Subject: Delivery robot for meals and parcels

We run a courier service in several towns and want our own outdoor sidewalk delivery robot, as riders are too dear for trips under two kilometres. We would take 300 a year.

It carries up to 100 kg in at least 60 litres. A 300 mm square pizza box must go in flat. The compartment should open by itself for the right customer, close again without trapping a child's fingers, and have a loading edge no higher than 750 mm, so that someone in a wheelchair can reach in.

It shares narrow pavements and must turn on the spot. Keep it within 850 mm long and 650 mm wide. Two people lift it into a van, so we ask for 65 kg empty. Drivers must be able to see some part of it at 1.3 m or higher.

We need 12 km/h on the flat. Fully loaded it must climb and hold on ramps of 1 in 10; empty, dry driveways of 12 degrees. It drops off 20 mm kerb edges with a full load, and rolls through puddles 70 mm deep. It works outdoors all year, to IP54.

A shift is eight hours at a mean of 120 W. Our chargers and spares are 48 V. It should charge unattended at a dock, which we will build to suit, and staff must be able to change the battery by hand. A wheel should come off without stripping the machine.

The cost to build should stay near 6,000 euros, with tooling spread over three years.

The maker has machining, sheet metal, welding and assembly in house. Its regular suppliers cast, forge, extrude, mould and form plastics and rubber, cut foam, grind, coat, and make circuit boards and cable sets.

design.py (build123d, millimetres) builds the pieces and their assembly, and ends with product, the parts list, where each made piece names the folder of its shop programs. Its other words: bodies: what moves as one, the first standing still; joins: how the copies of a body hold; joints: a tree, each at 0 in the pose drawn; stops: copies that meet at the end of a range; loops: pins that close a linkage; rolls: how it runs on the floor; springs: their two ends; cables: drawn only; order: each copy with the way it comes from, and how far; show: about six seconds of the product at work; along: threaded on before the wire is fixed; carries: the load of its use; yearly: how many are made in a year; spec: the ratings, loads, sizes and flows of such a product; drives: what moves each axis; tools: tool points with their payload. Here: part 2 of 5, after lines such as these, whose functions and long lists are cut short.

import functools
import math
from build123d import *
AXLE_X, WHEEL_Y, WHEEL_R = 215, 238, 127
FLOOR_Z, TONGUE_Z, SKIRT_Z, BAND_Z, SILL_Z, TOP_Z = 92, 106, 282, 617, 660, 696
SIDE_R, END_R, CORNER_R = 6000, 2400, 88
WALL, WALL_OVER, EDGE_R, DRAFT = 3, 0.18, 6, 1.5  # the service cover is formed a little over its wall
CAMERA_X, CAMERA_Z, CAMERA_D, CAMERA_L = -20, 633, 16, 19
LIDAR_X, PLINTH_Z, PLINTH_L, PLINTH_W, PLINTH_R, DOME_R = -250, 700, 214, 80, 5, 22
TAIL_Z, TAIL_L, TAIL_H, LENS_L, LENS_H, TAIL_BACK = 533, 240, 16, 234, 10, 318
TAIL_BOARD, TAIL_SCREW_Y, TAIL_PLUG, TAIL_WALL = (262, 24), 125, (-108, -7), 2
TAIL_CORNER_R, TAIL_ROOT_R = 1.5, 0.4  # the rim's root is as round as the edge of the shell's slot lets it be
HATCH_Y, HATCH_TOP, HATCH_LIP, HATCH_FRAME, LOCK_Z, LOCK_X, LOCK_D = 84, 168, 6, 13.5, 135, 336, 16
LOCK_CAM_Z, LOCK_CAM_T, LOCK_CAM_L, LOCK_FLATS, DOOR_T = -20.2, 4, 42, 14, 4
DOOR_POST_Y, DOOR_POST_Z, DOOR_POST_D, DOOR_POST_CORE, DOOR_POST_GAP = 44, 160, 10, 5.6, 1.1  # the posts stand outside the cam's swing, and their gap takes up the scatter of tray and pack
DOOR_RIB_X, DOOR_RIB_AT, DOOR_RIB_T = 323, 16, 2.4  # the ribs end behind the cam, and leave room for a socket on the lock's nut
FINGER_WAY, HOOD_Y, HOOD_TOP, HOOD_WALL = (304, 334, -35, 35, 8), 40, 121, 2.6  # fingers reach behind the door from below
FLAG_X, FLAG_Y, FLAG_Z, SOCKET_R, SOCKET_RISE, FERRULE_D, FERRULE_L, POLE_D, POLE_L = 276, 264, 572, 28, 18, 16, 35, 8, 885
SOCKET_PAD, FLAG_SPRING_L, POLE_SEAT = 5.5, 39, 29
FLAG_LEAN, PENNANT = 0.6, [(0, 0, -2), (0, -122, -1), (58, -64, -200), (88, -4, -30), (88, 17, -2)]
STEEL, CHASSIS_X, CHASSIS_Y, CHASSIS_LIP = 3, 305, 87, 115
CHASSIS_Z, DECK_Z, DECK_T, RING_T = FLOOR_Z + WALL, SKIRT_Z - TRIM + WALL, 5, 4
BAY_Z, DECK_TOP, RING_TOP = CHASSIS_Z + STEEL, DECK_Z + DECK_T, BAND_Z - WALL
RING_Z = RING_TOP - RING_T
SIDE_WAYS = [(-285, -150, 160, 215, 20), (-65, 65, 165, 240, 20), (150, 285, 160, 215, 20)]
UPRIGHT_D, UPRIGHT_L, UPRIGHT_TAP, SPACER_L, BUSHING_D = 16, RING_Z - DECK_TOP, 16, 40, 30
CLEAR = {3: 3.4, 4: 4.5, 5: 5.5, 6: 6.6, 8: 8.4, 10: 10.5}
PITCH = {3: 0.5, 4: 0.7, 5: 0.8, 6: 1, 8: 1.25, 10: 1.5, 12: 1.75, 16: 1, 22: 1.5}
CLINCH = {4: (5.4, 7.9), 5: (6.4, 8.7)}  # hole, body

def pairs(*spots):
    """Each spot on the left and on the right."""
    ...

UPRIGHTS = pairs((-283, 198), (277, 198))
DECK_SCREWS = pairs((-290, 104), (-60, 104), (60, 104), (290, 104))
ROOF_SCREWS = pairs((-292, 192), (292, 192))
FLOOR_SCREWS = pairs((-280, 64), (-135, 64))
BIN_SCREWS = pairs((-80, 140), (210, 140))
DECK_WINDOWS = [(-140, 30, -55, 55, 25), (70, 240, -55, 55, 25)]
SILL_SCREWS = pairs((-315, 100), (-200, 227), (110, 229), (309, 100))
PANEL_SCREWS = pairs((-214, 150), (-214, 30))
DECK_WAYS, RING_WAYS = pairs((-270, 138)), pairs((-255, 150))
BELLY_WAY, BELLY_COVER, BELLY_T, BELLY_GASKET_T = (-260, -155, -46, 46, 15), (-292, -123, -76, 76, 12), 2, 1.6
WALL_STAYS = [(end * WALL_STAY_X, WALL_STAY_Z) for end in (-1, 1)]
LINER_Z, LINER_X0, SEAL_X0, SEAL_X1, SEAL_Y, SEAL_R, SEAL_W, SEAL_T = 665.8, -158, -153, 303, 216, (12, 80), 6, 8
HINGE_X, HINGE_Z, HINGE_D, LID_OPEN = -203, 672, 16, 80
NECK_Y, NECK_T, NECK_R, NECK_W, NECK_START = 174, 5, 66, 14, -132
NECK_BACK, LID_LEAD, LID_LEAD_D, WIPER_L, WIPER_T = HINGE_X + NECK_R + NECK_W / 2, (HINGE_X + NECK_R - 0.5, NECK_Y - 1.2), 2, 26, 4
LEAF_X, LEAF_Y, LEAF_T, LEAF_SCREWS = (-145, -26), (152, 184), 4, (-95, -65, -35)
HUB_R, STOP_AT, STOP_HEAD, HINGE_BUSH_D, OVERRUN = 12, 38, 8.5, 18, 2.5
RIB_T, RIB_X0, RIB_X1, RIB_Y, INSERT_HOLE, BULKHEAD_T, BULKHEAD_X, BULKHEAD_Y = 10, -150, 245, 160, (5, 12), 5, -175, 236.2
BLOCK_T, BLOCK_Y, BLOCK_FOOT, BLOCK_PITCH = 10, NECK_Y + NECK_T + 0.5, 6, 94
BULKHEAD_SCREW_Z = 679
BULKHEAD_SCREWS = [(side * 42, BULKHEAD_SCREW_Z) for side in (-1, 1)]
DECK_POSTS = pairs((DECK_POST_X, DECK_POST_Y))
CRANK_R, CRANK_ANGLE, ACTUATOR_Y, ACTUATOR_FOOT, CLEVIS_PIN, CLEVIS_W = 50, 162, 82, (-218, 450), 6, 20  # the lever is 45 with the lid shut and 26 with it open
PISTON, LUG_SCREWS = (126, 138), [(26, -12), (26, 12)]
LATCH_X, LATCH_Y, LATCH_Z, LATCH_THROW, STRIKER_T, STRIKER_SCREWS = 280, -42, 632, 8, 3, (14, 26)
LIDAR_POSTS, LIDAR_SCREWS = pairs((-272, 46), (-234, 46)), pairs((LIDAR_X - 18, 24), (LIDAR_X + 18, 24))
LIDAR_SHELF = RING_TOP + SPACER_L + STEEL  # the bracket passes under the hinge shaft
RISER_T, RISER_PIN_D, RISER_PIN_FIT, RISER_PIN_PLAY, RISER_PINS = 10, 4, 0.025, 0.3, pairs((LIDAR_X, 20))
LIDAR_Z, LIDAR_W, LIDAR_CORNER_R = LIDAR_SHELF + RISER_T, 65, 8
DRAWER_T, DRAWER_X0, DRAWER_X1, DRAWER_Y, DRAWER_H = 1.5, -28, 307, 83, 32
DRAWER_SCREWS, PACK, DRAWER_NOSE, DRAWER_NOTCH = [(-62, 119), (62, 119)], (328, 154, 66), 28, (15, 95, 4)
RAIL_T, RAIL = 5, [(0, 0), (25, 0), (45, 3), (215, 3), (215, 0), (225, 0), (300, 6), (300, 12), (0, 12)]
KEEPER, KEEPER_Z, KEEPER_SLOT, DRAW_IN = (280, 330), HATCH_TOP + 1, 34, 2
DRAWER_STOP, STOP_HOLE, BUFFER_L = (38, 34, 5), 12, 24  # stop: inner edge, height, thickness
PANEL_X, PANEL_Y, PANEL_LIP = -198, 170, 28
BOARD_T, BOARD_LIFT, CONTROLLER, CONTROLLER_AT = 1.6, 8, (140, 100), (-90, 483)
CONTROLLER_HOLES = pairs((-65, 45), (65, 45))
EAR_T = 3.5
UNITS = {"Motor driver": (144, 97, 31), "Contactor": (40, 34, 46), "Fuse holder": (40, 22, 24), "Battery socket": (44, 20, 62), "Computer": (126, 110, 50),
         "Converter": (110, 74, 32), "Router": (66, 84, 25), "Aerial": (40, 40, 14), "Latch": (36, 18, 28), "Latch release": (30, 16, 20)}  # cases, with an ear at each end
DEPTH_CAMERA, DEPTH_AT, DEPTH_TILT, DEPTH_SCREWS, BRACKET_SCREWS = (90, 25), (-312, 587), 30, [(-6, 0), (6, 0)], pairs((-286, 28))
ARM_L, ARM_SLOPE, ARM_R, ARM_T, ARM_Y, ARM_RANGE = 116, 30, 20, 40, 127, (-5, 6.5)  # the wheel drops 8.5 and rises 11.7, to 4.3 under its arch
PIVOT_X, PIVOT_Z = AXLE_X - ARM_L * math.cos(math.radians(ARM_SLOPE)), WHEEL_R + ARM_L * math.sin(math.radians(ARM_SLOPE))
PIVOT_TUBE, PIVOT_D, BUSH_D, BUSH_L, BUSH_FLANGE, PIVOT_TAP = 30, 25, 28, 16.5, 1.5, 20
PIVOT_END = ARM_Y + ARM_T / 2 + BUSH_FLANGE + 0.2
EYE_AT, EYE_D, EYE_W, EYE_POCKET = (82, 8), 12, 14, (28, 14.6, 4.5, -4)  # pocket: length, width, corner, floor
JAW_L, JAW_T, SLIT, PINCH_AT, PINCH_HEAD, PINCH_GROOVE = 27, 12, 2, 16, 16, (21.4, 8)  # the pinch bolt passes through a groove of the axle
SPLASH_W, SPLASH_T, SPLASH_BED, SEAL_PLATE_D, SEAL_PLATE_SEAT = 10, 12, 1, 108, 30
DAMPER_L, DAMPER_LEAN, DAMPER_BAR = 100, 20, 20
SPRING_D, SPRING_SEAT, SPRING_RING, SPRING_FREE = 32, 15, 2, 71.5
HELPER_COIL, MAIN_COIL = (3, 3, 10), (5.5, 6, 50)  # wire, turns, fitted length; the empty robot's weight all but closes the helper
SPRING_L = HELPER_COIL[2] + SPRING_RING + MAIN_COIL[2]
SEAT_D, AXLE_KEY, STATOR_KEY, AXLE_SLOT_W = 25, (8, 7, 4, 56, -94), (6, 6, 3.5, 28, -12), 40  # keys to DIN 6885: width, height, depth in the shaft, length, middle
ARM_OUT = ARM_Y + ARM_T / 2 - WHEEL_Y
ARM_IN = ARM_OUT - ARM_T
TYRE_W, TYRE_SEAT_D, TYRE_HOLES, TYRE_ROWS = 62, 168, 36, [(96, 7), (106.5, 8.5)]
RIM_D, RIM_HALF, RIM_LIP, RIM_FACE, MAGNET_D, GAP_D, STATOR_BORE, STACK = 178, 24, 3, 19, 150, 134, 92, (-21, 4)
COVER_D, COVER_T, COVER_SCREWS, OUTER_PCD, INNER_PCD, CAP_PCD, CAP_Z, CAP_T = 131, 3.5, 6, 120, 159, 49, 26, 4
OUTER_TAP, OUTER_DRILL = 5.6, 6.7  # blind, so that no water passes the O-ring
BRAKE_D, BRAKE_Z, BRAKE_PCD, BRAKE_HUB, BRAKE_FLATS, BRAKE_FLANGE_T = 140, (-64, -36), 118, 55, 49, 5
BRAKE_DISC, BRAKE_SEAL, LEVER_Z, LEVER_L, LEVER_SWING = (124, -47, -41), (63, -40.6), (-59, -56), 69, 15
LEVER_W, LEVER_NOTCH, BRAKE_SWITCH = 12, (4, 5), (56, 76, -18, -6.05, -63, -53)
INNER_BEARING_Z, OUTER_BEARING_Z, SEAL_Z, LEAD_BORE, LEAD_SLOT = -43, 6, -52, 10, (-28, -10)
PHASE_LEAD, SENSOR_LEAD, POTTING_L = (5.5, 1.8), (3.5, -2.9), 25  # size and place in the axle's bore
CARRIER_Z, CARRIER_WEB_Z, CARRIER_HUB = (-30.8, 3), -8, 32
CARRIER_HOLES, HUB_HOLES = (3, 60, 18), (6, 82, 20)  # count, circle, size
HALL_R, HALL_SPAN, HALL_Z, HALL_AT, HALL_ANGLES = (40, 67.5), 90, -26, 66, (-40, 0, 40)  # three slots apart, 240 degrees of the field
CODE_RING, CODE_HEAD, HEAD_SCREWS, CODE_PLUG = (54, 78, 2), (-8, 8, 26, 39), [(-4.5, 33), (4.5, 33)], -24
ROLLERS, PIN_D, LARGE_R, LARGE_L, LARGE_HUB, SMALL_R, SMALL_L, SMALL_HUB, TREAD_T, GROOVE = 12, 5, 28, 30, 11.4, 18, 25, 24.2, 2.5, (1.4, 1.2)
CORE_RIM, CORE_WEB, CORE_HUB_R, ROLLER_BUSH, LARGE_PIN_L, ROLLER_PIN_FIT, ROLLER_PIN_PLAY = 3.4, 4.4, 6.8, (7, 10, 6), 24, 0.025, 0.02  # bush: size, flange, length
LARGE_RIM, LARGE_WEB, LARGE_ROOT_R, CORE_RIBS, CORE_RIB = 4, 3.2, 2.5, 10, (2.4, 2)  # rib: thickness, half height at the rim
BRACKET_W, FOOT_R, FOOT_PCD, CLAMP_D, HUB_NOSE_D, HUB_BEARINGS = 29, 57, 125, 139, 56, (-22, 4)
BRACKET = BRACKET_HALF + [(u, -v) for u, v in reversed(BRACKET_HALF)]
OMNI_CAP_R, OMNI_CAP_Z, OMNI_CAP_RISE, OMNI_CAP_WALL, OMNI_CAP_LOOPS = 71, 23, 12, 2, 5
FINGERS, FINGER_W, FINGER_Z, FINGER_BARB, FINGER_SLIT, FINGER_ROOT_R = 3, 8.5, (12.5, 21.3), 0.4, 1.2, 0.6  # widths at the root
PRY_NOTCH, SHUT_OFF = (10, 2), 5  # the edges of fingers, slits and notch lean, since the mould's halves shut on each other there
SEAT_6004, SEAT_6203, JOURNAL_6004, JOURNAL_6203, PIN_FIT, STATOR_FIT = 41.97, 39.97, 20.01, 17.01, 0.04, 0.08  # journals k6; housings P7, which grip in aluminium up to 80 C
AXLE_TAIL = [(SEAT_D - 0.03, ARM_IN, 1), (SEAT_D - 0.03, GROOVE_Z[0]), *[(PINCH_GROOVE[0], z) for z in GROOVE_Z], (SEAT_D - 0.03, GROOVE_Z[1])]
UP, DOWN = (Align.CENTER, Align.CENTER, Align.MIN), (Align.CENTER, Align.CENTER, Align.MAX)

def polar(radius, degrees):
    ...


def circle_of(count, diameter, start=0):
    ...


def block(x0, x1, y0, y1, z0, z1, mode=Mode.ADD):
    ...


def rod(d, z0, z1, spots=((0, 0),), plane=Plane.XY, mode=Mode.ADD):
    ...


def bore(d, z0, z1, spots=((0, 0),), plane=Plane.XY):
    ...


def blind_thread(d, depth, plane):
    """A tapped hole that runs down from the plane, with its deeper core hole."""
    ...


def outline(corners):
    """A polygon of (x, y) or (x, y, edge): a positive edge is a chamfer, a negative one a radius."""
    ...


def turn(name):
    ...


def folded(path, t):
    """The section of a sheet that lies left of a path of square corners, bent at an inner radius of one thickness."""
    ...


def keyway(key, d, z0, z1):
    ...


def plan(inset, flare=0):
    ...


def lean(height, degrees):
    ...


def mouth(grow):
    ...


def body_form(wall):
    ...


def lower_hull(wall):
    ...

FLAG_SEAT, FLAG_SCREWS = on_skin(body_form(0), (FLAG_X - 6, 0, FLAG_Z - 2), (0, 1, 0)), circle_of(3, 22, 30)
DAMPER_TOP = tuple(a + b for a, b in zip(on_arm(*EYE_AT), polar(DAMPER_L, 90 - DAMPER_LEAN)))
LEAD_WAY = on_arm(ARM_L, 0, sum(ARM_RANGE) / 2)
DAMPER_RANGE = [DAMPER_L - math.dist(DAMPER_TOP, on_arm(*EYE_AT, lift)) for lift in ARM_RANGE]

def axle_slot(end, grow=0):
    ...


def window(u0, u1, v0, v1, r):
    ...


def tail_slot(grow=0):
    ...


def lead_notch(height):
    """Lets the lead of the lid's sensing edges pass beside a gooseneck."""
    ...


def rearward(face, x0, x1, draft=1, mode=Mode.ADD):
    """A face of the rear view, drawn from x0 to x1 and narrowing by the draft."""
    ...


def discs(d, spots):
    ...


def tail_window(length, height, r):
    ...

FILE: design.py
def make_tail_light_housing():
    """A tray behind the shell, whose rim comes through the slot and frames the lens."""
    outer, inner, floor = (body_form(depth) for depth in (0, WALL + 0.1, WALL + 0.1 + TAIL_WALL))
    (length, height), screws, far = TAIL_BOARD, [(side * TAIL_SCREW_Y, TAIL_Z) for side in (-1, 1)], TAIL_BACK + 20
    with BuildPart() as rim:
        rearward(tail_slot(0), TAIL_BACK, far)
        add(outer, mode=Mode.INTERSECT)
    with BuildPart() as hollow:
        rearward(tail_window(length + 0.6, height + 0.6, TAIL_CORNER_R), TAIL_BACK, far)
        add(floor, mode=Mode.INTERSECT)
        for boss in discs(6, screws):
            rearward(boss, far, TAIL_BACK, 0.6, Mode.SUBTRACT)
        fillet(hollow.faces().sort_by(Axis.X)[-1].edges(), TAIL_WALL / 2)
    with BuildPart() as housing:
        rearward(tail_window(length + 0.6 + 2 * TAIL_WALL, height + 0.6 + 2 * TAIL_WALL, TAIL_CORNER_R + TAIL_WALL), TAIL_BACK, far)
        add(inner, mode=Mode.INTERSECT)
        fillet(housing.faces().sort_by(Axis.X)[-1].edges(), 1.5 * TAIL_WALL)
        add(rim.part)
        fillet(next(face for face in housing.faces() if face.inner_wires()).inner_wires()[0].edges(), TAIL_ROOT_R)
        add(hollow.part, mode=Mode.SUBTRACT)
        rearward(tail_window(LENS_L + 0.8, LENS_H + 0.4, 0.4), far, TAIL_BACK, 0.6, Mode.SUBTRACT)
        bore(2.3, TAIL_BACK, TAIL_BACK + 8.5, screws, Plane.YZ)
    return housing.part


def make_tail_light_lens():
    with BuildPart() as lens:
        with BuildSketch():
            with BuildLine():
                Polyline((5, LENS_L / 2), (0, LENS_L / 2), (0, -LENS_L / 2), (5, -LENS_L / 2))
                RadiusArc((5, -LENS_L / 2), (5, LENS_L / 2), -END_R)
            make_face()
        extrude(amount=LENS_H)
    return lens.part


def make_hatch_frame():
    """Its inner bevel leads the drawer between the chassis sides."""
    outer, inner, y, far = lower_hull(-3), lower_hull(-0.1), HATCH_Y + HATCH_FRAME, LOCK_X + 8
    with BuildPart() as frame:
        rearward(outline([(-y, BAY_Z), (y, BAY_Z), (y, HATCH_TOP + HATCH_FRAME, -9), (-y, HATCH_TOP + HATCH_FRAME, -9)]), DRAWER_X1, far)
        add(outer, mode=Mode.INTERSECT)
        rearward(window(-HATCH_Y, HATCH_Y, 60, HATCH_TOP, 5), DRAWER_X1, far, -1, Mode.SUBTRACT)
        skin = outer.shell()
        chamfer([e for e in frame.edges() if skin.distance_to(e @ 0.5) < 0.01 and (e @ 0.5).Z > BAY_Z + 2], 1.6)
        add(inner, mode=Mode.SUBTRACT)
    return frame.part


def double_d(play):
    with BuildSketch(mode=Mode.PRIVATE) as shape:
        Circle((LOCK_D + play) / 2)
        Rectangle(LOCK_FLATS + play, 2 * LOCK_D, mode=Mode.INTERSECT)
    return shape.sketch.face()


def make_battery_door():
    """A hood on its back closes the finger pocket toward the battery bay. Ribs lead the lock's load into two posts,
    which meet the pack's rear face and stop the door as it tilts on its screw bosses"""
    outer, inner, far, foot = lower_hull(0), lower_hull(DOOR_T), LOCK_X + 8, BAY_Z - 1
    root, half = lower_hull(WALL), DOOR_RIB_T / 2
    posts, post_end = [(side * DOOR_POST_Y, DOOR_POST_Z) for side in (-1, 1)], DRAWER_X0 + DRAWER_T + PACK[0] + DOOR_POST_GAP
    ribs = [(-y, y, z - half, z + half) for y, z in ((DOOR_POST_Y, DOOR_POST_Z), (DOOR_RIB_AT, LOCK_Z + DOOR_RIB_AT))]
    ribs += [(y - half, y + half, HOOD_TOP - half, DOOR_POST_Z) for y in (-DOOR_RIB_AT, DOOR_RIB_AT)]
    with BuildPart() as hood:
        rearward(outline([(-HOOD_Y, foot), (HOOD_Y, foot), (HOOD_Y, HOOD_TOP, -2 * HOOD_WALL), (-HOOD_Y, HOOD_TOP, -2 * HOOD_WALL)]), LOCK_X, DRAWER_X1, 0.6)
        rearward(window(HOOD_WALL - HOOD_Y, HOOD_Y - HOOD_WALL, 60, HOOD_TOP - HOOD_WALL, HOOD_WALL), LOCK_X, DRAWER_X1, -0.6, Mode.SUBTRACT)
        add(root, mode=Mode.INTERSECT)
    with BuildPart() as door:
        rearward(window(-DRAWER_Y, DRAWER_Y, BAY_Z + 1, HATCH_TOP - 0.5, 4), DRAWER_X1, far)
        add(outer, mode=Mode.INTERSECT)
        add(inner, mode=Mode.SUBTRACT)
        add(hood.part)
        for boss in discs(8.4, DRAWER_SCREWS):
            rearward(boss, LOCK_X - 2, DRAWER_X1, 0.6)
        for pilot in discs(3.4, DRAWER_SCREWS):
            rearward(pilot, DRAWER_X1, LOCK_X - 5, 0.5, Mode.SUBTRACT)
        for y0, y1, z0, z1 in ribs:
            rearward(outline([(y0, z0), (y1, z0), (y1, z1), (y0, z1)]), LOCK_X - 2, DOOR_RIB_X, 0.6)
        for post in discs(DOOR_POST_D, posts):
            rearward(post, LOCK_X - 2, post_end, 0.6)
        for core in discs(DOOR_POST_CORE, posts):
            rearward(core, post_end, LOCK_X - DOOR_T, 0.5, Mode.SUBTRACT)
        rearward(*discs(26, [(0, LOCK_Z)]), LOCK_X - 1, LOCK_X - DOOR_T)
        bore(21, LOCK_X, far, [(0, LOCK_Z)], Plane.YZ)
        rearward(Pos(0, LOCK_Z) * double_d(0.4), LOCK_X, LOCK_X - DOOR_T, mode=Mode.SUBTRACT)
    return door.part


POLE = Plane((FLAG_X, FLAG_Y, FLAG_Z + SOCKET_R), x_dir=(1, 0, -lean(1, FLAG_LEAN)), z_dir=(lean(1, FLAG_LEAN), 0, 1))
SOCKET = Plane(POLE.origin - POLE.z_dir * SOCKET_R, x_dir=FLAG_SEAT.y_dir, z_dir=FLAG_SEAT.z_dir)


def socket_dome(wall):
    r, top = SOCKET_R - wall, SOCKET_RISE - wall
    with BuildPart() as dome:
        revolve(SOCKET * (Plane.XZ * outline([(0, -50), (r + (1 if wall else -1) * lean(50, 0.6), -50), (r, 0), (r - lean(top, 1), top, 1 - top), (0, top)])), Axis(SOCKET.origin, SOCKET.z_dir))
    return dome.part


def make_flag_socket():
    """A hollow dome that is cut to the body's corner, with three screw bosses, a cone seat for the spring foot and a flat for its nut."""
    body, outer, inner = body_form(0), socket_dome(0), socket_dome(WALL).split(POLE.offset(-SOCKET_PAD), Keep.BOTTOM)
    roof = FLAG_SEAT.to_local_coords(SOCKET.origin).Z + SOCKET_RISE - WALL
    bosses = [FLAG_SEAT.location * Pos(x, y, roof) for x, y in FLAG_SCREWS]
    with BuildPart() as socket:
        add(outer)
        add(inner, mode=Mode.SUBTRACT)
        with Locations(*[boss * Pos(0, 0, 1) for boss in bosses]):
            Cone(3.8, 4.3, 45, align=DOWN)
        with Locations(*[boss * Pos(0, 0, -2) for boss in bosses]):
            Cone(1.85, 1.45, 45, align=DOWN, mode=Mode.SUBTRACT)
        add(body, mode=Mode.SUBTRACT)
        with Locations(POLE):
            CounterSinkHole(CLEAR[8] / 2, 7, SOCKET_PAD, 90)
    return socket.part


def make_flag_spring_foot():
    """A close-wound spring in a rubber sleeve, which folds over before pole, stud or socket are hurt; drawn solid"""
    with BuildPart() as foot:
        revolve(Plane.XZ * outline([(0, -13), (4, -13, 0.8), (4, -3), (FERRULE_D / 2, 1), (FERRULE_D / 2, FLAG_SPRING_L, 0.3), (0, FLAG_SPRING_L)]), Axis.Z)
        bore(8, FLAG_SPRING_L - 12, FLAG_SPRING_L)
    return foot.part


def make_flag_ferrule():
    with BuildPart() as ferrule:
        turn("flag ferrule")
        bore(POLE_D + 0.1, FERRULE_L - POLE_SEAT, FERRULE_L)
    return ferrule.part


def make_pennant():
    with BuildPart() as pennant:
        extrude(outline(PENNANT), 1)
    return pennant.part


# ======== Frame

def ears(name):
    return [(side * (UNITS[name][0] / 2 + 6), 0) for side in (-1, 1)]


def on_panel(y, z, lift=0):
    return Plane((PANEL_X - lift, y, z), x_dir=(0, -1, 0), z_dir=(-1, 0, 0)).location


IN_CHASSIS = {"Battery socket": [Pos(DRAWER_X0 - 14, 0, BAY_Z) * Rot(Z=-90)]}
ON_DECK = {"Motor driver": [Pos(-282, 0, DECK_TOP) * Rot(Z=90)]}
ON_PANEL = {"Computer": [on_panel(-85, 375)], "Converter": [on_panel(85, 355)], "Contactor": [on_panel(40, 411)], "Fuse holder": [on_panel(120, 411)],
            "Router": [on_panel(22, 470)], "Latch release": [on_panel(22, 524)]}
ON_RING = {"Latch": [Pos(LATCH_X - 3, LATCH_Y - 22, RING_TOP) * Rot(Z=90)]}
ON_POSTS = {"Aerial": [Pos(-262, 118, RING_TOP + SPACER_L)]}
DEPTH_SEAT = Pos(DEPTH_AT[0], 0, DEPTH_AT[1]) * Rot(Y=-DEPTH_TILT)
CONTROLLER_SEAT = on_panel(*CONTROLLER_AT, BOARD_LIFT)


def ear_places(units):
    return [place * Pos(x, y, EAR_T) for name, places in units.items() for place in places for x, y in ears(name)]


def ear_spots(units):
    return [(place.position.X, place.position.Y) for place in ear_places(units)]


def make_chassis_floor():
    with BuildPart() as floor:
        Box(2 * CHASSIS_X, 2 * (CHASSIS_Y - STEEL), STEEL, align=UP)
        bore(CLINCH[5][0], 0, STEEL, FLOOR_SCREWS)
        bore(4, 0, STEEL, ear_spots(IN_CHASSIS))
        extrude(window(*BELLY_WAY), STEEL, mode=Mode.SUBTRACT)
    return floor.part


def make_chassis_side():
    """The right one; turned about, it is the left. It laps half of the floor's edge, and the weld fills the open corner."""
    with BuildPart() as wall:
        extrude(Plane.YZ * folded([(CHASSIS_Y, CHASSIS_Z + STEEL / 2), (CHASSIS_Y, DECK_Z - STEEL), (CHASSIS_LIP, DECK_Z - STEEL)], STEEL), CHASSIS_X, both=True)
        for d, (x, z) in ((PIVOT_TUBE + 0.3, (PIVOT_X, PIVOT_Z)), (DAMPER_BAR + 0.3, DAMPER_TOP), (BUSHING_D, LEAD_WAY)):
            bore(d, -CHASSIS_Y, CHASSIS_Y, [(-x, z), (x, z)], Plane.XZ)
        for way in SIDE_WAYS:
            extrude(Plane.XZ * window(*way), CHASSIS_Y, both=True, mode=Mode.SUBTRACT)
        bore(CLEAR[4], -CHASSIS_Y, CHASSIS_Y, WALL_STAYS, Plane.XZ)
        bore(CLINCH[5][0], DECK_Z - STEEL, DECK_Z, DECK_SCREWS)
    return wall.part


def make_drawer_rail():
    """Its tooth catches the notch of a drawer that hangs by its own weight; carried level, the drawer comes out."""
    with BuildPart() as rail:
        extrude(outline(RAIL), RAIL_T)
    return rail.part


def make_drawer_stop():
    """Welded to floor and side. The tray meets it through a foam buffer, while the plug is still 3 short of the socket's floor."""
    (inner, height, thickness), outer = DRAWER_STOP, CHASSIS_Y - STEEL
    with BuildPart() as stop:
        extrude(outline([(inner, BAY_Z), (outer, BAY_Z, 2), (outer, BAY_Z + height), (inner, BAY_Z + height, -4)]), thickness)
        bore(STOP_HOLE, 0, thickness, DRAWER_SCREWS[1:])
    return stop.part


def make_lock_keeper():
    """The lock's cam turns into the slot, whose ramps draw the drawer home against its buffers."""
    face = LOCK_X + LOCK_CAM_Z + LOCK_CAM_T + 0.1
    half = [(face - 10, KEEPER_SLOT, -2), (face + DRAW_IN + 0.5, KEEPER_SLOT, -2), (face + DRAW_IN, 24), (face, 10)]
    with BuildPart() as keeper:
        block(*KEEPER, STEEL - CHASSIS_Y, CHASSIS_Y - STEEL, 0, STEEL)
        extrude(outline(half + [(x, -y, *r) for x, y, *r in reversed(half)]), STEEL, mode=Mode.SUBTRACT)
    return keeper.part


def make_pivot_tube():
    """Thick-walled tube, opened up and reamed to H7 in the welded chassis."""
    with BuildPart() as tube:
        half = 2 * ARM_Y - PIVOT_END
        rod(PIVOT_TUBE, -half, half)
        bore(PIVOT_D, -half, half)
        chamfer(tube.edges().filter_by(GeomType.CIRCLE).group_by(SortBy.RADIUS)[0], 0.5)
    return tube.part

def make_pivot_shaft():
    """Ground and chromed. Its two lands are set in the tube with retaining compound; warmed, it comes out for a new one."""
    with BuildPart() as shaft:
        turn("pivot shaft")
        for end in (-1, 1):
            blind_thread(10, PIVOT_TAP, Plane((0, 0, end * PIVOT_END), z_dir=(0, 0, end)))
    return shaft.part


def make_damper_shaft():
    with BuildPart() as shaft:
        turn("damper shaft")
    return shaft.part


def make_upright():
    with BuildPart() as post:
        turn("upright")
        blind_thread(6, UPRIGHT_TAP, Plane.XY.offset(UPRIGHT_L))
        blind_thread(6, UPRIGHT_TAP, Plane.YX)
    return post.part


def make_deck_plate():
    with BuildPart() as deck:
        extrude(plan(11), DECK_T, dir=(0, 0, 1))
        for way in DECK_WINDOWS:
            extrude(window(*way), DECK_T, mode=Mode.SUBTRACT)
        bore(4, 0, DECK_T, ear_spots(ON_DECK))
        bore(BUSHING_D, 0, DECK_T, DECK_WAYS)
        bore(CLEAR[6], 0, DECK_T, UPRIGHTS)
        bore(5, 0, DECK_T, ROOF_SCREWS + BIN_SCREWS)
        bore(CLEAR[5], 0, DECK_T, PANEL_SCREWS)
        with Locations(*[(x, y, DECK_T) for x, y in DECK_SCREWS]):
            CounterSinkHole(CLEAR[5] / 2, 5.6, DECK_T, 90)
        with Locations(*[Pos(x, y) * Rot(X=180) for x, y in UPRIGHTS]):
            CounterSinkHole(CLEAR[6] / 2, 6.72, DECK_T, 90)
    return deck.part


HINGE_SCREWS = pairs(*[(HINGE_X + end * BLOCK_PITCH / 2, BLOCK_Y + BLOCK_T / 2) for end in (-1, 1)])
RING_TAPS = SILL_SCREWS + LIDAR_POSTS + HINGE_SCREWS + BRACKET_SCREWS + ear_spots(ON_RING) + ear_spots(ON_POSTS)


def make_top_ring():
    with BuildPart() as ring:
        extrude(plan(24), RING_T, dir=(0, 0, 1))
        extrude(mouth(3), RING_T, mode=Mode.SUBTRACT)
        extrude(window(-263, -211, ACTUATOR_Y - 15, ACTUATOR_Y + 15, 8), RING_T, mode=Mode.SUBTRACT)
        for side in (-1, 1):
            extrude(window(HINGE_X - 47, HINGE_X + 47, side * (NECK_Y - LID_LEAD_D - 2), side * (NECK_Y + NECK_T + 1.5), 2), RING_T, mode=Mode.SUBTRACT)
        bore(BUSHING_D, 0, RING_T, RING_WAYS)
        bore(CLEAR[6], 0, RING_T, UPRIGHTS)
        bore(CLEAR[5] + 0.5, 0, RING_T, PANEL_SCREWS)
        bore(CLEAR[4], 0, RING_T, DECK_POSTS)
        bore(4, 0, RING_T, RING_TAPS)
    return ring.part


LUG_SEAT = Plane((PANEL_X, ACTUATOR_Y + STEEL / 2, ACTUATOR_FOOT[1]), x_dir=(0, -1, 0), z_dir=(-1, 0, 0)).location * Rot(Z=180) * Pos(-STEEL, 0)
PANEL_NUTS, PANEL_TAPS = ([(p.position.Y, p.position.Z) for p in places] for places in (ear_places(ON_PANEL) + [LUG_SEAT * Pos(*spot) for spot in LUG_SCREWS], [CONTROLLER_SEAT * Pos(*spot) for spot in CONTROLLER_HOLES]))


def make_electronics_panel():
    with BuildPart() as panel:
        back, lip = PANEL_X + STEEL, PANEL_X - PANEL_LIP
        extrude(Plane.XZ * folded([(lip, DECK_TOP), (back, DECK_TOP), (back, RING_Z), (lip, RING_Z)], STEEL), PANEL_Y, both=True)
        block(lip, back, ACTUATOR_Y - 16, ACTUATOR_Y + 16, RING_Z - 12, RING_Z, Mode.SUBTRACT)
        bore(CLINCH[5][0], DECK_TOP, RING_Z, PANEL_SCREWS)
        bore(CLINCH[4][0], PANEL_X, back, PANEL_NUTS, Plane.YZ)
        bore(3, PANEL_X, back, PANEL_TAPS, Plane.YZ)
    return panel.part


def make_actuator_lug():
    reach = PANEL_X - ACTUATOR_FOOT[0]
    with BuildPart() as lug:
        extrude(Plane.XZ * folded([(0, reach + 9), (0, 0), (35, 0)], STEEL), 20, both=True)
        bore(CLEAR[4], 0, STEEL, LUG_SCREWS)
        bore(CLEVIS_PIN + 0.2, 0, STEEL, [(0, reach)], Plane.YZ)
    return lug.part


def make_lidar_bracket():
    with BuildPart() as bracket:
        extrude(Plane.XZ * folded([(LIDAR_X - 34, LIDAR_SHELF - STEEL), (BULKHEAD_X, LIDAR_SHELF - STEEL), (BULKHEAD_X, BULKHEAD_SCREW_Z + 8)], STEEL), 55, both=True)
        bore(CLEAR[4], LIDAR_SHELF - STEEL, LIDAR_SHELF, LIDAR_POSTS)
        bore(CLEAR[3], LIDAR_SHELF - STEEL, LIDAR_SHELF, LIDAR_SCREWS)
        bore(RISER_PIN_D + RISER_PIN_PLAY, LIDAR_SHELF - STEEL, LIDAR_SHELF, RISER_PINS)
        bore(CLINCH[4][0], BULKHEAD_X - STEEL, BULKHEAD_X, BULKHEAD_SCREWS, Plane.YZ)
    return bracket.part


def lidar_outline():
    return window(-LIDAR_W / 2, LIDAR_W / 2, -LIDAR_W / 2, LIDAR_W / 2, LIDAR_CORNER_R)


def make_lidar_riser():
    """Lifts the lidar's whole dome clear of the plinth, and leads its heat into the bracket"""
    with BuildPart() as riser:
        extrude(Pos(LIDAR_X, 0) * lidar_outline(), RISER_T)
        bore(CLEAR[3], 0, RISER_T, LIDAR_SCREWS)
        bore(RISER_PIN_D - RISER_PIN_FIT, 0, RISER_T, RISER_PINS)
    return riser.part


def make_camera_bracket():
    half, foot = DEPTH_CAMERA[0] / 2, DEPTH_AT[1] - 10
    with BuildPart() as bracket:
        extrude(Plane.YZ.offset(DEPTH_AT[0] - 12) * folded([(-half, foot), (-half, RING_Z - STEEL), (half, RING_Z - STEEL), (half, foot)], STEEL), 47)
        bore(CLEAR[4], RING_Z - STEEL, RING_Z, BRACKET_SCREWS)
        bore(CLEAR[3], -half - STEEL, half + STEEL, DEPTH_SCREWS, Plane(DEPTH_SEAT * Plane.XZ.location))
    return bracket.part


def make_battery_tray():
    top, nose, (start, end, depth) = BAY_Z + DRAWER_H, DRAWER_X0 + DRAWER_NOSE, DRAWER_NOTCH
    taper = [(DRAWER_X0 + 5, DRAWER_Y - 7), (nose - 6, DRAWER_Y), (nose - 2, DRAWER_Y), (nose - 2, DRAWER_Y - 5), (nose, DRAWER_Y - 5)]
    with BuildPart() as drawer:
        extrude(Plane.YZ.offset(nose) * folded([(-DRAWER_Y, top), (-DRAWER_Y, BAY_Z), (DRAWER_Y, BAY_Z), (DRAWER_Y, top)], DRAWER_T), DRAWER_X1 - nose - 5)
        extrude(Plane.XZ * outline([(start, top), (start, top - depth), (end - 15, top - depth), (end, top)]), DRAWER_Y, both=True, mode=Mode.SUBTRACT)
        extrude(Pos(0, 0, BAY_Z) * outline(taper + [(x, -y) for x, y in reversed(taper)]), DRAWER_T)
        extrude(Plane.XZ * folded([(DRAWER_X0, top), (DRAWER_X0, BAY_Z), (DRAWER_X1, BAY_Z), (DRAWER_X1, top)], DRAWER_T), DRAWER_Y - 7, both=True)
        bore(CLEAR[4], DRAWER_X0, DRAWER_X1, DRAWER_SCREWS, Plane.YZ)
    return drawer.part


# ======== Lid hinge

LID_STOP = tuple(Vector(STOP_AT, (NECK_W + STOP_HEAD) / 2).rotate(Axis.Z, NECK_START + LID_OPEN))[:2]


def make_hinge_shaft():
    with BuildPart() as shaft:
        Cylinder(HINGE_D / 2, 2 * (BLOCK_Y + BLOCK_T))
    return shaft.part


def make_gooseneck():
    """Its bow dives under bulkhead and gutter, and comes up inside the lid seal; its spoke meets the stop screw."""
    with BuildPart() as neck:
        with BuildSketch():
            with BuildLine(mode=Mode.PRIVATE):
                bow = CenterArc((0, 0), NECK_R, NECK_START, -NECK_START)
            SlotArc(bow, NECK_W)
            with Locations((NECK_R, LINER_Z - HINGE_Z)):
                Rectangle(2 * NECK_W, 2 * NECK_W, align=(Align.CENTER, Align.MIN), mode=Mode.SUBTRACT)
            SlotCenterPoint(polar(NECK_R / 2, NECK_START), polar(NECK_R, NECK_START), NECK_W)
            Circle(HUB_R)
            Circle(HINGE_D / 2 + 0.1, mode=Mode.SUBTRACT)
        extrude(amount=NECK_T)
    return neck.part


def make_hinge_leaf():
    """Welded round the gooseneck's end; the lid is screwed to it from below."""
    with BuildPart() as leaf:
        extrude(window(*LEAF_X, *LEAF_Y, 3), LEAF_T)
        block(LEAF_X[0], NECK_BACK - 0.2, NECK_Y - 0.1, NECK_Y + NECK_T + 0.1, 0, LEAF_T, Mode.SUBTRACT)
        lead_notch(LEAF_T)
        bore(CLEAR[4] + 0.5, 0, LEAF_T, [(x, RIB_Y) for x in LEAF_SCREWS])
    return leaf.part


def make_lid_crank():
    with BuildPart() as crank:
        with BuildSketch():
            Circle(HUB_R)
            SlotCenterPoint((CRANK_R / 2, 0), (CRANK_R, 0), 16)
        extrude(amount=NECK_T)
        bore(HINGE_D + 0.2, 0, NECK_T)
        bore(CLEVIS_PIN + 0.2, 0, NECK_T, [(CRANK_R, 0)])
    return crank.part


def make_hinge_block():
    foot, half, stem = RING_TOP - HINGE_Z, BLOCK_PITCH / 2 + 7, HUB_R + 1
    with BuildPart() as bearing:
        x, z = (round(centre + 6.3) for centre in LID_STOP)
        extrude(outline([(-half, foot), (half, foot), (half, foot + BLOCK_FOOT), (x, foot + BLOCK_FOOT, -2), (x, z, -5), (stem, z, -5), (stem, stem, -11), (-stem, stem, -11),
                         (-stem, foot + BLOCK_FOOT, -10), (-half, foot + BLOCK_FOOT)]), BLOCK_T)
        bore(HINGE_BUSH_D, 0, BLOCK_T)
        bore(5, 0, BLOCK_T, [LID_STOP])
        bore(CLEAR[4], -foot - BLOCK_FOOT, -foot, [(end * BLOCK_PITCH / 2, BLOCK_T / 2) for end in (-1, 1)], Plane.XZ)
    return bearing.part


def make_striker():
    """Its slot leaves room for the lid to grow in the sun."""
    drop = LINER_Z - LATCH_Z
    with BuildPart() as striker:
        extrude(Plane.YZ * folded([(STRIKER_SCREWS[1] + 7, 0), (0, 0), (0, -drop - 9)], STRIKER_T), 11, both=True)
        bore(CLEAR[3], -STRIKER_T, 0, [(0, y) for y in STRIKER_SCREWS])
        extrude(Plane.XZ * window(-6.5, 6.5, -drop - 5, 5 - drop, 4), -STRIKER_T, mode=Mode.SUBTRACT)
    return striker.part


def make_striker_nut_plate():
    with BuildPart() as plate:
        extrude(window(-20, 8, STRIKER_SCREWS[0] - 14, STRIKER_SCREWS[1] + 14, 3), STRIKER_T)
        bore(3, 0, STRIKER_T, [(0, y) for y in STRIKER_SCREWS])
    return plate.part


# ======== Suspension

JAWS = Pos(ARM_L, 0) * Rot(Z=ARM_SLOPE)


def arm_outline():
    with BuildSketch(mode=Mode.PRIVATE) as shape:
        SlotCenterPoint((ARM_L / 2, 0), (ARM_L, 0), 2 * ARM_R)
        add(JAWS * outline([(0, -JAW_T), (JAW_L, -JAW_T, -2), (JAW_L, ARM_R, -5), (0, ARM_R)]))
        for corner in ((PINCH_AT, -JAW_T), (5, ARM_R)):
            fillet(shape.vertices().sort_by_distance((JAWS * Pos(*corner)).position)[0], 9)
    return shape.sketch.face()


def make_swing_arm():
    """Its slit end clamps the axle; the pinch bolt stands upright in the robot, over a plug in the floor."""
    (length, width, corner, floor), bolt = EYE_POCKET, Plane(JAWS * Pos(PINCH_AT, 0) * Rot(X=-90))
    with BuildPart() as arm:
        extrude(arm_outline(), ARM_T / 2, both=True)
        for d, spot in ((BUSH_D, (0, 0)), (SEAT_D, (ARM_L, 0)), (EYE_D - PIN_FIT, EYE_AT)):
            bore(d, -ARM_T, ARM_T, [spot])
        chamfer([e for e in arm.edges().filter_by(GeomType.CIRCLE) if e.is_closed], 0.5)
        with BuildSketch(Plane.XZ.offset(-floor)):
            with Locations((EYE_AT[0], 0)):
                RectangleRounded(length, width, corner)
        extrude(amount=floor - ARM_R, mode=Mode.SUBTRACT)
        with Locations(Pos(ARM_L, 0) * Rot(Z=180)):
            keyway(AXLE_KEY, SEAT_D, -ARM_T, ARM_T)
        with Locations(JAWS):
            block(0, JAW_L, -SLIT / 2, SLIT / 2, -ARM_T, ARM_T, Mode.SUBTRACT)
        for d, start, end in ((PINCH_HEAD + 1, -ARM_R, -JAW_T), (CLEAR[10], -JAW_T, 0), (10, 0, ARM_R)):
            bore(d, start, end, plane=bolt)
    return arm.part


def make_seal_plate():
    """Does on a stub axle what the brake flange does in front: it covers the splash seal over the arm's whole range."""
    with BuildPart() as plate:
        rod(SEAL_PLATE_D, 0, BRAKE_FLANGE_T)
        bore(SEAL_PLATE_SEAT + 0.2, 0, BRAKE_FLANGE_T)
    return plate.part


def make_splash_seal():
    """Foam with a sliding skin, bonded round the axle's slot in the wheel well; brake flange or seal plate squeezes it by a third."""
    with BuildPart() as seal:
        extrude(axle_slot(1, SPLASH_W), SPLASH_T)
        extrude(axle_slot(1), SPLASH_T, mode=Mode.SUBTRACT)
        split(bisect_by=Plane.ZX.offset(FLOOR_Z))
    return seal.part


def coil(wire, turns, length):
    with BuildPart(mode=Mode.PRIVATE) as spring:
        with BuildLine():
            path = Helix(length / turns, length, (SPRING_D - wire) / 2)
        with BuildSketch(Plane(path @ 0, z_dir=path % 0)):
            Circle(wire / 2)
        sweep(is_frenet=True)
        rod(2 * SPRING_D, 0, length, mode=Mode.INTERSECT)  # ground ends
    return spring.part


def make_damper_spring():
    """Helper spring, coupling ring and main spring, drawn as one"""
    helper, main, foot = coil(*HELPER_COIL), coil(*MAIN_COIL), HELPER_COIL[2]
    with BuildPart() as spring:
        rod(SPRING_D + 1, foot, foot + SPRING_RING)
        bore(19, foot, foot + SPRING_RING)
        add([helper, Pos(0, 0, foot + SPRING_RING) * main])
    return spring.part


def make_damper_body():
    with BuildPart() as body:
        rod(EYE_D + 10, -EYE_W / 2, EYE_W / 2, plane=Plane.XZ)
        rod(12, -SPRING_SEAT, -7)
        rod(SPRING_D, -SPRING_SEAT, 3 - SPRING_SEAT)
        rod(20, -58, -SPRING_SEAT)
        bore(EYE_D, -EYE_W, EYE_W, plane=Plane.XZ)
        bore(16.1, -46 + DAMPER_RANGE[0], -40 + DAMPER_RANGE[1])
        bore(8.1, -58, -40)
    return body.part


def make_damper_rod():
    seat = -SPRING_SEAT - SPRING_L
    with BuildPart() as piston:
        rod(16, -46, -40)
        rod(8, seat, -46)
        rod(SPRING_D, seat - 3, seat)
        rod(12, 7 - DAMPER_L, seat)
        rod(EYE_D + 10, -EYE_W / 2, EYE_W / 2, [(0, -DAMPER_L)], Plane.XZ)
        bore(EYE_D + 0.06, -EYE_W, EYE_W, [(0, -DAMPER_L)], Plane.XZ)
    return piston.part


def make_pivot_bush():
    with BuildPart() as bush:
        rod(BUSH_D, BUSH_FLANGE - BUSH_L, 0)
        rod(BUSH_D + 7, 0, BUSH_FLANGE)
        bore(PIVOT_D, -BUSH_L, BUSH_L)
        chamfer(bush.edges().group_by(Axis.Z)[-1].sort_by(SortBy.RADIUS)[0], 0.5)
    return bush.part


# ======== Drive wheel

def lead_slot():
    with BuildSketch(mode=Mode.PRIVATE) as shape, Locations((0, sum(LEAD_SLOT) / 2)):
        SlotOverall(LEAD_SLOT[1] - LEAD_SLOT[0], LEAD_BORE - 0.4, rotation=90)
    return shape.sketch.face()


def make_motor_axle():
    with BuildPart() as axle:
        turn("motor axle")
        bore(LEAD_BORE, AXLE_TAIL[0][1], sum(LEAD_SLOT) / 2)
        with Locations((0, 0, sum(LEAD_SLOT) / 2)):
            Cone(LEAD_BORE / 2, 0, lean(LEAD_BORE / 2, 20), align=UP, mode=Mode.SUBTRACT)
        for d, (width, _, depth, length, middle) in ((SEAT_D, AXLE_KEY), (20, STATOR_KEY)):
            with BuildSketch(Plane.YZ.offset(d / 2 - depth)):
                with Locations((0, middle)):
                    SlotOverall(length, width, rotation=90)
            extrude(amount=10, mode=Mode.SUBTRACT)
        extrude(Plane.YZ.offset(0.5) * lead_slot(), 15, dir=(-1, 0, 0), mode=Mode.SUBTRACT)
    return axle.part


def make_rim():
    with BuildPart() as rim:
        turn("rim")
        for d, depth in ((4, OUTER_TAP), (4 - PITCH[4], OUTER_DRILL)):
            bore(d, RIM_FACE - depth, RIM_FACE, circle_of(COVER_SCREWS, OUTER_PCD))
        for spot in circle_of(COVER_SCREWS, INNER_PCD):
            blind_thread(4, 9, Plane((*spot, -RIM_HALF), z_dir=(0, 0, -1)))
    return rim.part


def make_outer_motor_cover():
    with BuildPart() as cover:
        turn("outer cover")
        bore(CLEAR[4], RIM_FACE, RIM_FACE + COVER_T, circle_of(COVER_SCREWS, OUTER_PCD))
        for spot in circle_of(3, CAP_PCD):
            blind_thread(3, 5.5, Plane((*spot, CAP_Z)))
    return cover.part


def make_inner_motor_cover():
    with BuildPart() as cover:
        turn("inner cover")
        bore(CLEAR[4], -RIM_HALF - COVER_T, -RIM_HALF, circle_of(COVER_SCREWS, INNER_PCD))
        for side in (-1, 1):  # flats that drive the brake disc
            block(-20, 20, side * BRAKE_FLATS / 2, side * 30, SEAL_Z, BRAKE_SEAL[1], Mode.SUBTRACT)
    return cover.part


def make_centre_cap():
    with BuildPart() as cap:
        turn("centre cap")
        bore(CLEAR[3], CAP_Z, CAP_Z + CAP_T, circle_of(3, CAP_PCD))
    return cap.part


def make_stator_carrier():
    """Pressed on and keyed: the motor's peak torque loads the key's flank with 73 MPa."""
    with BuildPart() as carrier:
        turn("stator carrier")
        bore(CARRIER_HOLES[2], -10, 10, circle_of(*CARRIER_HOLES[:2], 30))
        bore(CLEAR[3], -10, 10, HEAD_SCREWS)
        keyway(STATOR_KEY, 20, *CARRIER_Z)
        extrude(Plane.YZ * lead_slot(), CARRIER_HUB, dir=(-1, 0, 0), mode=Mode.SUBTRACT)
    return carrier.part


def make_brake_flange():
    with BuildPart() as flange:
        turn("brake flange")
        bore(CLEAR[5], ARM_OUT, 0, circle_of(3, BRAKE_PCD, 60))
        keyway(AXLE_KEY, SEAT_D, ARM_OUT, 0)
    return flange.part


def make_tyre():
    seat, half, lip = TYRE_SEAT_D / 2, TYRE_W / 2, RIM_HALF - RIM_LIP
    flank = [(114, half - 3), (101, half), (RIM_D / 2 + 2, half - 3), (RIM_D / 2, RIM_HALF + 1), (RIM_D / 2, lip), (seat, lip)]
    with BuildPart() as tyre:
        with BuildSketch(Plane.XZ) as section:
            with BuildLine():
                walls = Polyline(*flank, *[(r, -z) for r, z in reversed(flank)])
                ThreePointArc(walls @ 1, (WHEEL_R, 0), walls @ 0)
            make_face()
            fillet(section.vertices().group_by(Axis.X)[-1], 6)
        revolve(axis=Axis.Z)
        with BuildSketch():  # two rows of honeycomb cells
            for row, (radius, d) in enumerate(TYRE_ROWS):
                with PolarLocations(radius, TYRE_HOLES, (row + 0.5) * 180 / TYRE_HOLES):
                    RegularPolygon(d / 2, 6, major_radius=False)
        extrude(amount=half + 1, both=True, mode=Mode.SUBTRACT)
        with BuildPart(mode=Mode.PRIVATE) as sipes:
            for side in (-1, 1):
                extrude(Plane.XZ * outline([(130, side * 6), (124.5, side * 6), (115, side * half), (130, side * half)]), 1, both=True)
        with PolarLocations(0, TYRE_HOLES, 90 / TYRE_HOLES):
            add(sipes.part, mode=Mode.SUBTRACT)
    return tyre.part


def make_motor_stator():
    with BuildPart() as stator:
        with BuildSketch(Plane.XY.offset(STACK[0])):
            Circle(GAP_D / 2)
            Circle(STATOR_BORE / 2, mode=Mode.SUBTRACT)
            with PolarLocations(60, 27, 180 / 27):
                Rectangle(18, 2, mode=Mode.SUBTRACT)
        extrude(amount=STACK[1] - STACK[0])
        with BuildSketch(Plane.XY.offset(HALL_Z)):
            with PolarLocations(57.5, 27):
                Rectangle(12, 9.6)
        extrude(amount=sum(STACK) - 2 * HALL_Z)
        with Locations(*[Rot(Z=180 + angle) for angle in HALL_ANGLES]):
            block(HALL_AT - 0.8, GAP_D / 2, -2.1, 2.1, STACK[0], STACK[0] + 5, Mode.SUBTRACT)
    return stator.part


def make_motor_rotor():
    with BuildPart() as ring:
        with BuildSketch(Plane.XY.offset(STACK[0])):
            Circle(MAGNET_D / 2 - 0.03)
            Circle(GAP_D / 2 + 0.6, mode=Mode.SUBTRACT)
            with PolarLocations(GAP_D / 2 + 1, 30):
                Rectangle(5, 1, mode=Mode.SUBTRACT)
        extrude(amount=STACK[1] - STACK[0])
    return ring.part


def make_hall_board():
    with BuildPart() as board:
        with BuildSketch():
            with BuildLine():
                for r in HALL_R:
                    CenterArc((0, 0), r, -HALL_SPAN / 2, HALL_SPAN)
                for side in (-1, 1):
                    Line(*[polar(r, side * HALL_SPAN / 2) for r in HALL_R])
            make_face()
        extrude(amount=BOARD_T, dir=(0, 0, 1))
    return board.part


def make_hall_sensor():
    """Bonded between two tooth tips, 0.9 from the magnets; its leads stand in the Hall board."""
    with BuildPart() as sensor:
        block(HALL_AT - 0.75, HALL_AT + 0.75, -2.05, 2.05, STACK[0] + 2, STACK[0] + 5)
        rod(0.4, HALL_Z, STACK[0] + 2, [(HALL_AT, 1.27 * k) for k in (-1, 0, 1)])
    return sensor.part


def make_encoder_head():
    with BuildPart() as head:
        block(*CODE_HEAD, -30.5 + CODE_RING[2], CARRIER_WEB_Z)
        bore(3, CARRIER_WEB_Z - 7, CARRIER_WEB_Z, HEAD_SCREWS)
    return head.part


def make_lead_potting():
    with BuildPart() as plug:
        rod(LEAD_BORE - 0.04, ARM_IN, ARM_IN + POTTING_L)
        for d, y in (PHASE_LEAD, SENSOR_LEAD):
            bore(d, ARM_IN, ARM_IN + POTTING_L, [(0, y)])
    return plug.part


def make_controller_board():
    with BuildPart() as board:
        Box(*CONTROLLER, BOARD_T, align=UP)
        bore(3.2, 0, BOARD_T, CONTROLLER_HOLES)
    return board.part


def make_tail_light_board():
    with BuildPart() as board:
        Box(*TAIL_BOARD, BOARD_T, align=UP)
        bore(3.2, 0, BOARD_T, [(-TAIL_SCREW_Y, 0), (TAIL_SCREW_Y, 0)])
    return board.part


def make_brake_body():
    (d, back, front), (low, high) = BRAKE_DISC, LEVER_Z
    with BuildPart() as brake:
        rod(BRAKE_D, *BRAKE_Z)
        with BuildSketch(Plane.XY.offset(low - 0.05)):  # the release lever's room
            Circle(40.1)
            with Locations(Rot(Z=0), Rot(Z=LEVER_SWING / 2), Rot(Z=LEVER_SWING)):
                Rectangle(BRAKE_D / 2 + 1, LEVER_W + 0.1, align=(Align.MIN, Align.CENTER))
            Circle(30, mode=Mode.SUBTRACT)
        extrude(amount=high - low + 0.1, mode=Mode.SUBTRACT)
        block(*BRAKE_SWITCH, Mode.SUBTRACT)
        bore(30.1, *BRAKE_Z)
        bore(BRAKE_HUB + 2, SEAL_Z - 2, BRAKE_Z[1])
        bore(d + 2, back - 0.2, front + 0.2)
        bore(BRAKE_SEAL[0], front, BRAKE_Z[1])
        bore(5, BRAKE_Z[0], BRAKE_Z[0] + 10, circle_of(3, BRAKE_PCD, 60))
    return brake.part


def make_brake_lever():
    """Ends inside the brake's rim. Pried round by a screwdriver in its notch, it lifts the armature and stays there, so that a dead robot can be pushed."""
    depth, width = LEVER_NOTCH
    with BuildPart() as lever:
        rod(80, *LEVER_Z)
        extrude(Pos(0, 0, LEVER_Z[0]) * window(0, LEVER_L, -LEVER_W / 2, LEVER_W / 2, 1), LEVER_Z[1] - LEVER_Z[0])
        block(LEVER_L - depth, LEVER_L, -width / 2, width / 2, *LEVER_Z, Mode.SUBTRACT)
        bore(60.1, *LEVER_Z)
    return lever.part


def make_brake_switch():
    """Closed only while the release lever lies home against it; its plunger isn't drawn"""
    with BuildPart() as switch:
        block(*BRAKE_SWITCH)
        chamfer(switch.faces().sort_by(Axis.X)[-1].edges(), 1)
    return switch.part


def make_brake_disc():
    with BuildPart() as disc:
        with BuildSketch(Plane.XY.offset(BRAKE_DISC[1])):
            Circle(BRAKE_DISC[0] / 2)
            with BuildSketch(mode=Mode.SUBTRACT):
                Circle(BRAKE_HUB / 2 + 0.05)
                Rectangle(60, BRAKE_FLATS + 0.2, mode=Mode.INTERSECT)
        extrude(amount=BRAKE_DISC[2] - BRAKE_DISC[1])
    return disc.part


# ======== Omni wheel

def make_stub_axle():
    with BuildPart() as axle:
        turn("stub axle")
    return axle.part


def make_omni_hub():
    with BuildPart() as hub:
        turn("omni hub")
        bore(4, -30, 0, circle_of(ROLLERS, FOOT_PCD))
        bore(HUB_HOLES[2], -30, 30, circle_of(*HUB_HOLES[:2]))
    return hub.part


def make_bearing_spacer():
    with BuildPart() as spacer:
        turn("bearing spacer")
    return spacer.part


def make_hub_washer():
    """Thick enough to carry the nut's load across the bearing's bore without dishing."""
    with BuildPart() as washer:
        turn("hub washer")
    return washer.part


def make_clamp_ring():
    with BuildPart() as ring:
        rod(CLAMP_D, 0, STEEL)
        bore(HUB_NOSE_D + 0.4, 0, STEEL)
        bore(CLEAR[4], 0, STEEL, circle_of(ROLLERS, FOOT_PCD))
    return ring.part


def roller_plane(radius, degrees):
    """The middle of a roller of that radius, with z along its pin."""
    return Plane(polar(WHEEL_R - radius, degrees), x_dir=polar(1, degrees), z_dir=polar(1, degrees + 90))


def make_roller_bracket():
    with BuildPart() as bracket:
        extrude(outline(BRACKET), BRACKET_W / 2, both=True)
        bore(CLEAR[4], -BRACKET_W, BRACKET_W, [(FOOT_PCD / 2, 0)])
        bore(PIN_D - ROLLER_PIN_FIT, -25, 25, plane=roller_plane(SMALL_R, 0))
        for side, d in ((1, PIN_D - ROLLER_PIN_FIT), (-1, PIN_D + ROLLER_PIN_PLAY)):  # its own pin is pressed in, its neighbour's slides in
            bore(d, -15, 15, plane=roller_plane(LARGE_R, side * 180 / ROLLERS))
    return bracket.part


def roller_core(radius, length, hub, wall=CORE_RIM, web=CORE_WEB, root=0.6, ribs=0):
    """A spool: hub, middle web and rim, with draft toward both ends."""
    rim, hole, (rib_t, rib_end) = radius - TREAD_T, ROLLER_BUSH[0] / 2, CORE_RIB
    half = [(hole, hub / 2), (CORE_HUB_R, hub / 2), (CORE_HUB_R + 0.3, web / 2, 0.6), (rim - wall, web / 2, root), (rim - wall + 0.3, length / 2), (rim - 0.2, length / 2)]
    with BuildPart() as core:
        if ribs:
            with BuildSketch(), PolarLocations(rim / 2 + hole / 2 + 1, ribs):
                Rectangle(rim - hole, rib_t)
            extrude(amount=hub / 2, both=True, taper=1)
            slope = [(CORE_HUB_R - 1, hub / 2 - 0.1), (rim - 2, rib_end)]
            revolve(Plane.XZ * outline(slope + [(r, -z) for r, z in reversed(slope)]), Axis.Z, mode=Mode.INTERSECT)
        revolve(Plane.XZ * outline([*half, (rim, 0), *[(r, -z, *edge) for r, z, *edge in reversed(half)]]), Axis.Z)
    return core.part


def roller_tread(radius, length):
    """Its crown follows the wheel's circle; three grooves part it into four ribs."""
    rim, half = radius - TREAD_T, length / 2
    edge = math.sqrt(WHEEL_R ** 2 - half ** 2) - WHEEL_R + radius
    with BuildPart() as tread:
        with BuildSketch(Plane.XZ):
            with BuildLine():
                Polyline((edge, half), (rim - 0.2, half), (rim, 0), (rim - 0.2, -half), (edge, -half))
                ThreePointArc((edge, -half), (radius, 0), (edge, half))
            make_face()
            with Locations(*[(radius, k * length / 4) for k in (-1, 0, 1)]):
                Rectangle(2 * GROOVE[1], GROOVE[0], mode=Mode.SUBTRACT)
        revolve(axis=Axis.Z)
    return tread.part


def make_large_roller_core():
    """Brackets and small rollers dip into its ends, so its rim overhangs: a thick rim."""
    return roller_core(LARGE_R, LARGE_L, LARGE_HUB, LARGE_RIM, LARGE_WEB, -LARGE_ROOT_R, CORE_RIBS)


def make_small_roller_core():
    return roller_core(SMALL_R, SMALL_L, SMALL_HUB)


def make_large_roller_tread():
    return roller_tread(LARGE_R, LARGE_L)


def make_small_roller_tread():
    return roller_tread(SMALL_R, SMALL_L)

def make_roller_bush():
    d, flange, length = ROLLER_BUSH
    with BuildPart() as bush:
        rod(d, 1 - length, 0)
        rod(flange, 0, 1)
        bore(PIN_D + 0.04, -length, 1)
    return bush.part


def through_skirt(width, top, degrees, mode=Mode.ADD):
    """A wedge through the omni cap's skirt, which widens downward by an angle on each side."""
    tip, half = FINGER_Z[0], width / 2
    low = half + lean(top - tip, degrees)
    extrude(Plane.YZ.offset(OMNI_CAP_R - 4) * outline([(-low, tip), (low, tip), (half, top), (-half, top)]), 10, mode=mode)


def finger_wedge():
    with BuildPart() as wedge:
        through_skirt(FINGER_W, FINGER_Z[1], -SHUT_OFF)
    return wedge.part


def omni_cap_gaps():
    """The slits beside the fingers, and a notch for a screwdriver."""
    with BuildPart() as slits:
        through_skirt(FINGER_W + 2 * FINGER_SLIT, FINGER_Z[1], SHUT_OFF)
        through_skirt(FINGER_W, FINGER_Z[1], -SHUT_OFF, Mode.SUBTRACT)
    with BuildPart() as notch:
        through_skirt(PRY_NOTCH[0], BRACKET_W / 2 + STEEL + PRY_NOTCH[1], SHUT_OFF)
    return [Rot(Z=360 * k / FINGERS) * slit for k in range(FINGERS) for slit in slits.solids()] + [Rot(Z=180) * notch.solid()]


def make_omni_cap():
    """Three fingers snap under the clamp ring: about 40 N put it on, and 70 N take it off."""
    dome, wedge, gaps = (OMNI_CAP_R ** 2 + OMNI_CAP_RISE ** 2) / (2 * OMNI_CAP_RISE), finger_wedge(), omni_cap_gaps()
    centre, foot, nose = (0, 0, OMNI_CAP_Z + OMNI_CAP_RISE - dome), BRACKET_W / 2 + STEEL, HUB_NOSE_D / 2

    def under_dome(rise):
        with Locations(centre):
            Sphere(dome + rise, rotation=(90, 0, 0), mode=Mode.INTERSECT)

    with BuildPart() as ribs:
        with BuildSketch(Plane.XY.offset(foot + 3)):
            with PolarLocations(68, OMNI_CAP_LOOPS, 58):
                Ellipse(52, 31)
                Ellipse(50, 29, mode=Mode.SUBTRACT)
            Circle(OMNI_CAP_R - 3, mode=Mode.INTERSECT)
        extrude(amount=20)
        under_dome(0.9)
    collar = [(nose + 0.5, 19), (nose + 0.15, 20), (nose, 36), (nose + 1.7, 36), (nose + 1.5, 19)]  # centres it on the hub
    with BuildPart() as hollow:
        with BuildSketch(Plane.XZ) as section:
            add(outline([(0, foot), (OMNI_CAP_R - 2.2, foot), (OMNI_CAP_R - 2.5, foot + 25), (0, foot + 25)]))
            with Locations(centre[1:]):
                Circle(dome - OMNI_CAP_WALL, mode=Mode.INTERSECT)
            add(outline(collar), mode=Mode.SUBTRACT)
            fillet([v for v in section.vertices() if v.X > 1 and v.Y > FINGER_Z[1]], OMNI_CAP_WALL / 2)
        revolve(axis=Axis.Z)
    (tip, root), inside, catch = FINGER_Z, CLAMP_D / 2 + 0.1, CLAMP_D / 2 - FINGER_BARB
    barb = [(inside, BRACKET_W / 2 + 0.1), (catch, BRACKET_W / 2 - FINGER_BARB), (inside + 0.3, tip)]
    with BuildPart() as room:
        revolve(Plane.XZ * outline([(inside - 3, tip), (inside - 3, root), (inside, root, -FINGER_ROOT_R), *barb]), Axis.Z)
        add(wedge, mode=Mode.INTERSECT)
    with BuildPart() as between:
        rod(3 * OMNI_CAP_R, tip, foot)
        with PolarLocations(0, FINGERS):
            add(wedge, mode=Mode.SUBTRACT)
    with BuildPart() as cap:
        with Locations((0, 0, tip)):
            Cone(OMNI_CAP_R + 0.2, OMNI_CAP_R - 1, 30, align=UP)
        under_dome(0)
        add(ribs.part)
        add([hollow.part, between.part], mode=Mode.SUBTRACT)
        add(gaps, mode=Mode.SUBTRACT)
        with PolarLocations(0, FINGERS):
            add(room.part, mode=Mode.SUBTRACT)
    return cap.part


# ======== Bought units

def case(name):
    """A unit's case with its two mounting ears."""
    length, width, height = UNITS[name]
    extrude(window(-length / 2, length / 2, -width / 2, width / 2, 3), height)
    extrude(window(-length / 2 - 11, length / 2 + 11, -0.4 * width, 0.4 * width, 3), EAR_T)
    bore(CLEAR[4], 0, EAR_T, ears(name))


def cased_unit(name, fins=0, studs=0):
    length, width, height = UNITS[name]
    with BuildPart() as unit:
        case(name)
        if fins:
            with Locations((0, 0, height)), GridLocations(length / (fins + 1), 0, fins, 1):
                Box(4, width, 16, mode=Mode.SUBTRACT)
        if studs:
            rod(8, height, height + 5, [(side * studs, 0) for side in (-1, 1)])
    return unit.part


def make_motor_driver():
    length, width, height = UNITS["Motor driver"]
    with BuildPart() as driver:
        case("Motor driver")
        for end in (-1, 1):  # terminal rows
            block(end * (length / 2 - 18), end * (length / 2 - 4), 6 - width / 2, width / 2 - 6, height, height + 8)
    return driver.part


def make_battery_socket():
    with BuildPart() as socket:
        case("Battery socket")
        block(-15.3, 15.3, -5, 10, 43.7, 56.3, Mode.SUBTRACT)  # 5 deeper than the plug reaches
        chamfer(socket.faces().sort_by(Axis.Y)[-1].inner_wires()[0].edges(), 2.5)
    return socket.part


def make_battery():
    x0, z0 = DRAWER_X0 + DRAWER_T, BAY_Z + DRAWER_T
    with BuildPart() as pack:
        block(x0, x0 + PACK[0], -PACK[1] / 2, PACK[1] / 2, z0, z0 + PACK[2])
        fillet(pack.edges(), 3)
        block(DRAWER_X0 - 14, x0, -15, 15, BAY_Z + 44, BAY_Z + 56)
        chamfer(pack.faces().sort_by(Axis.X)[0].edges(), 1.5)
        bore(4, x0, x0 + 10, DRAWER_SCREWS, Plane.YZ)
    return pack.part


def make_camera():
    r = CAMERA_D / 2
    with BuildPart() as camera:
        revolve(Plane.XZ * outline([(0, -CAMERA_L), (r, -CAMERA_L), (r, 0), (r + 2, 0), (r + 1, 1), (4.5, 1), (3, 2.5, -3), (0, 2.5)]), Axis.Z)
    return camera.part


def make_depth_camera():
    """Tilted down, it sees kerbs and drops from 400 ahead of the robot."""
    length, side = DEPTH_CAMERA
    with BuildPart() as camera:
        extrude(Plane.XZ * window(-side / 2, side / 2, -side / 2, side / 2, 3), length / 2, both=True)
        rod(11, -side / 2 - 2, 0, [(y, 0) for y in (-32, -8, 18, 33)], Plane.YZ)
        for end in (-1, 1):
            bore(3, end * (length / 2 - 7), end * length / 2, DEPTH_SCREWS, Plane.XZ)
    return camera.part


def make_ultrasonic_sensor():
    with BuildPart() as sensor:
        revolve(Plane.XZ * outline([(0, -18), (11, -18), (11, 0), (13, 0), (12, 2), (8, 2), (8, 1.5), (0, 1.5)]), Axis.Z)
    return sensor.part
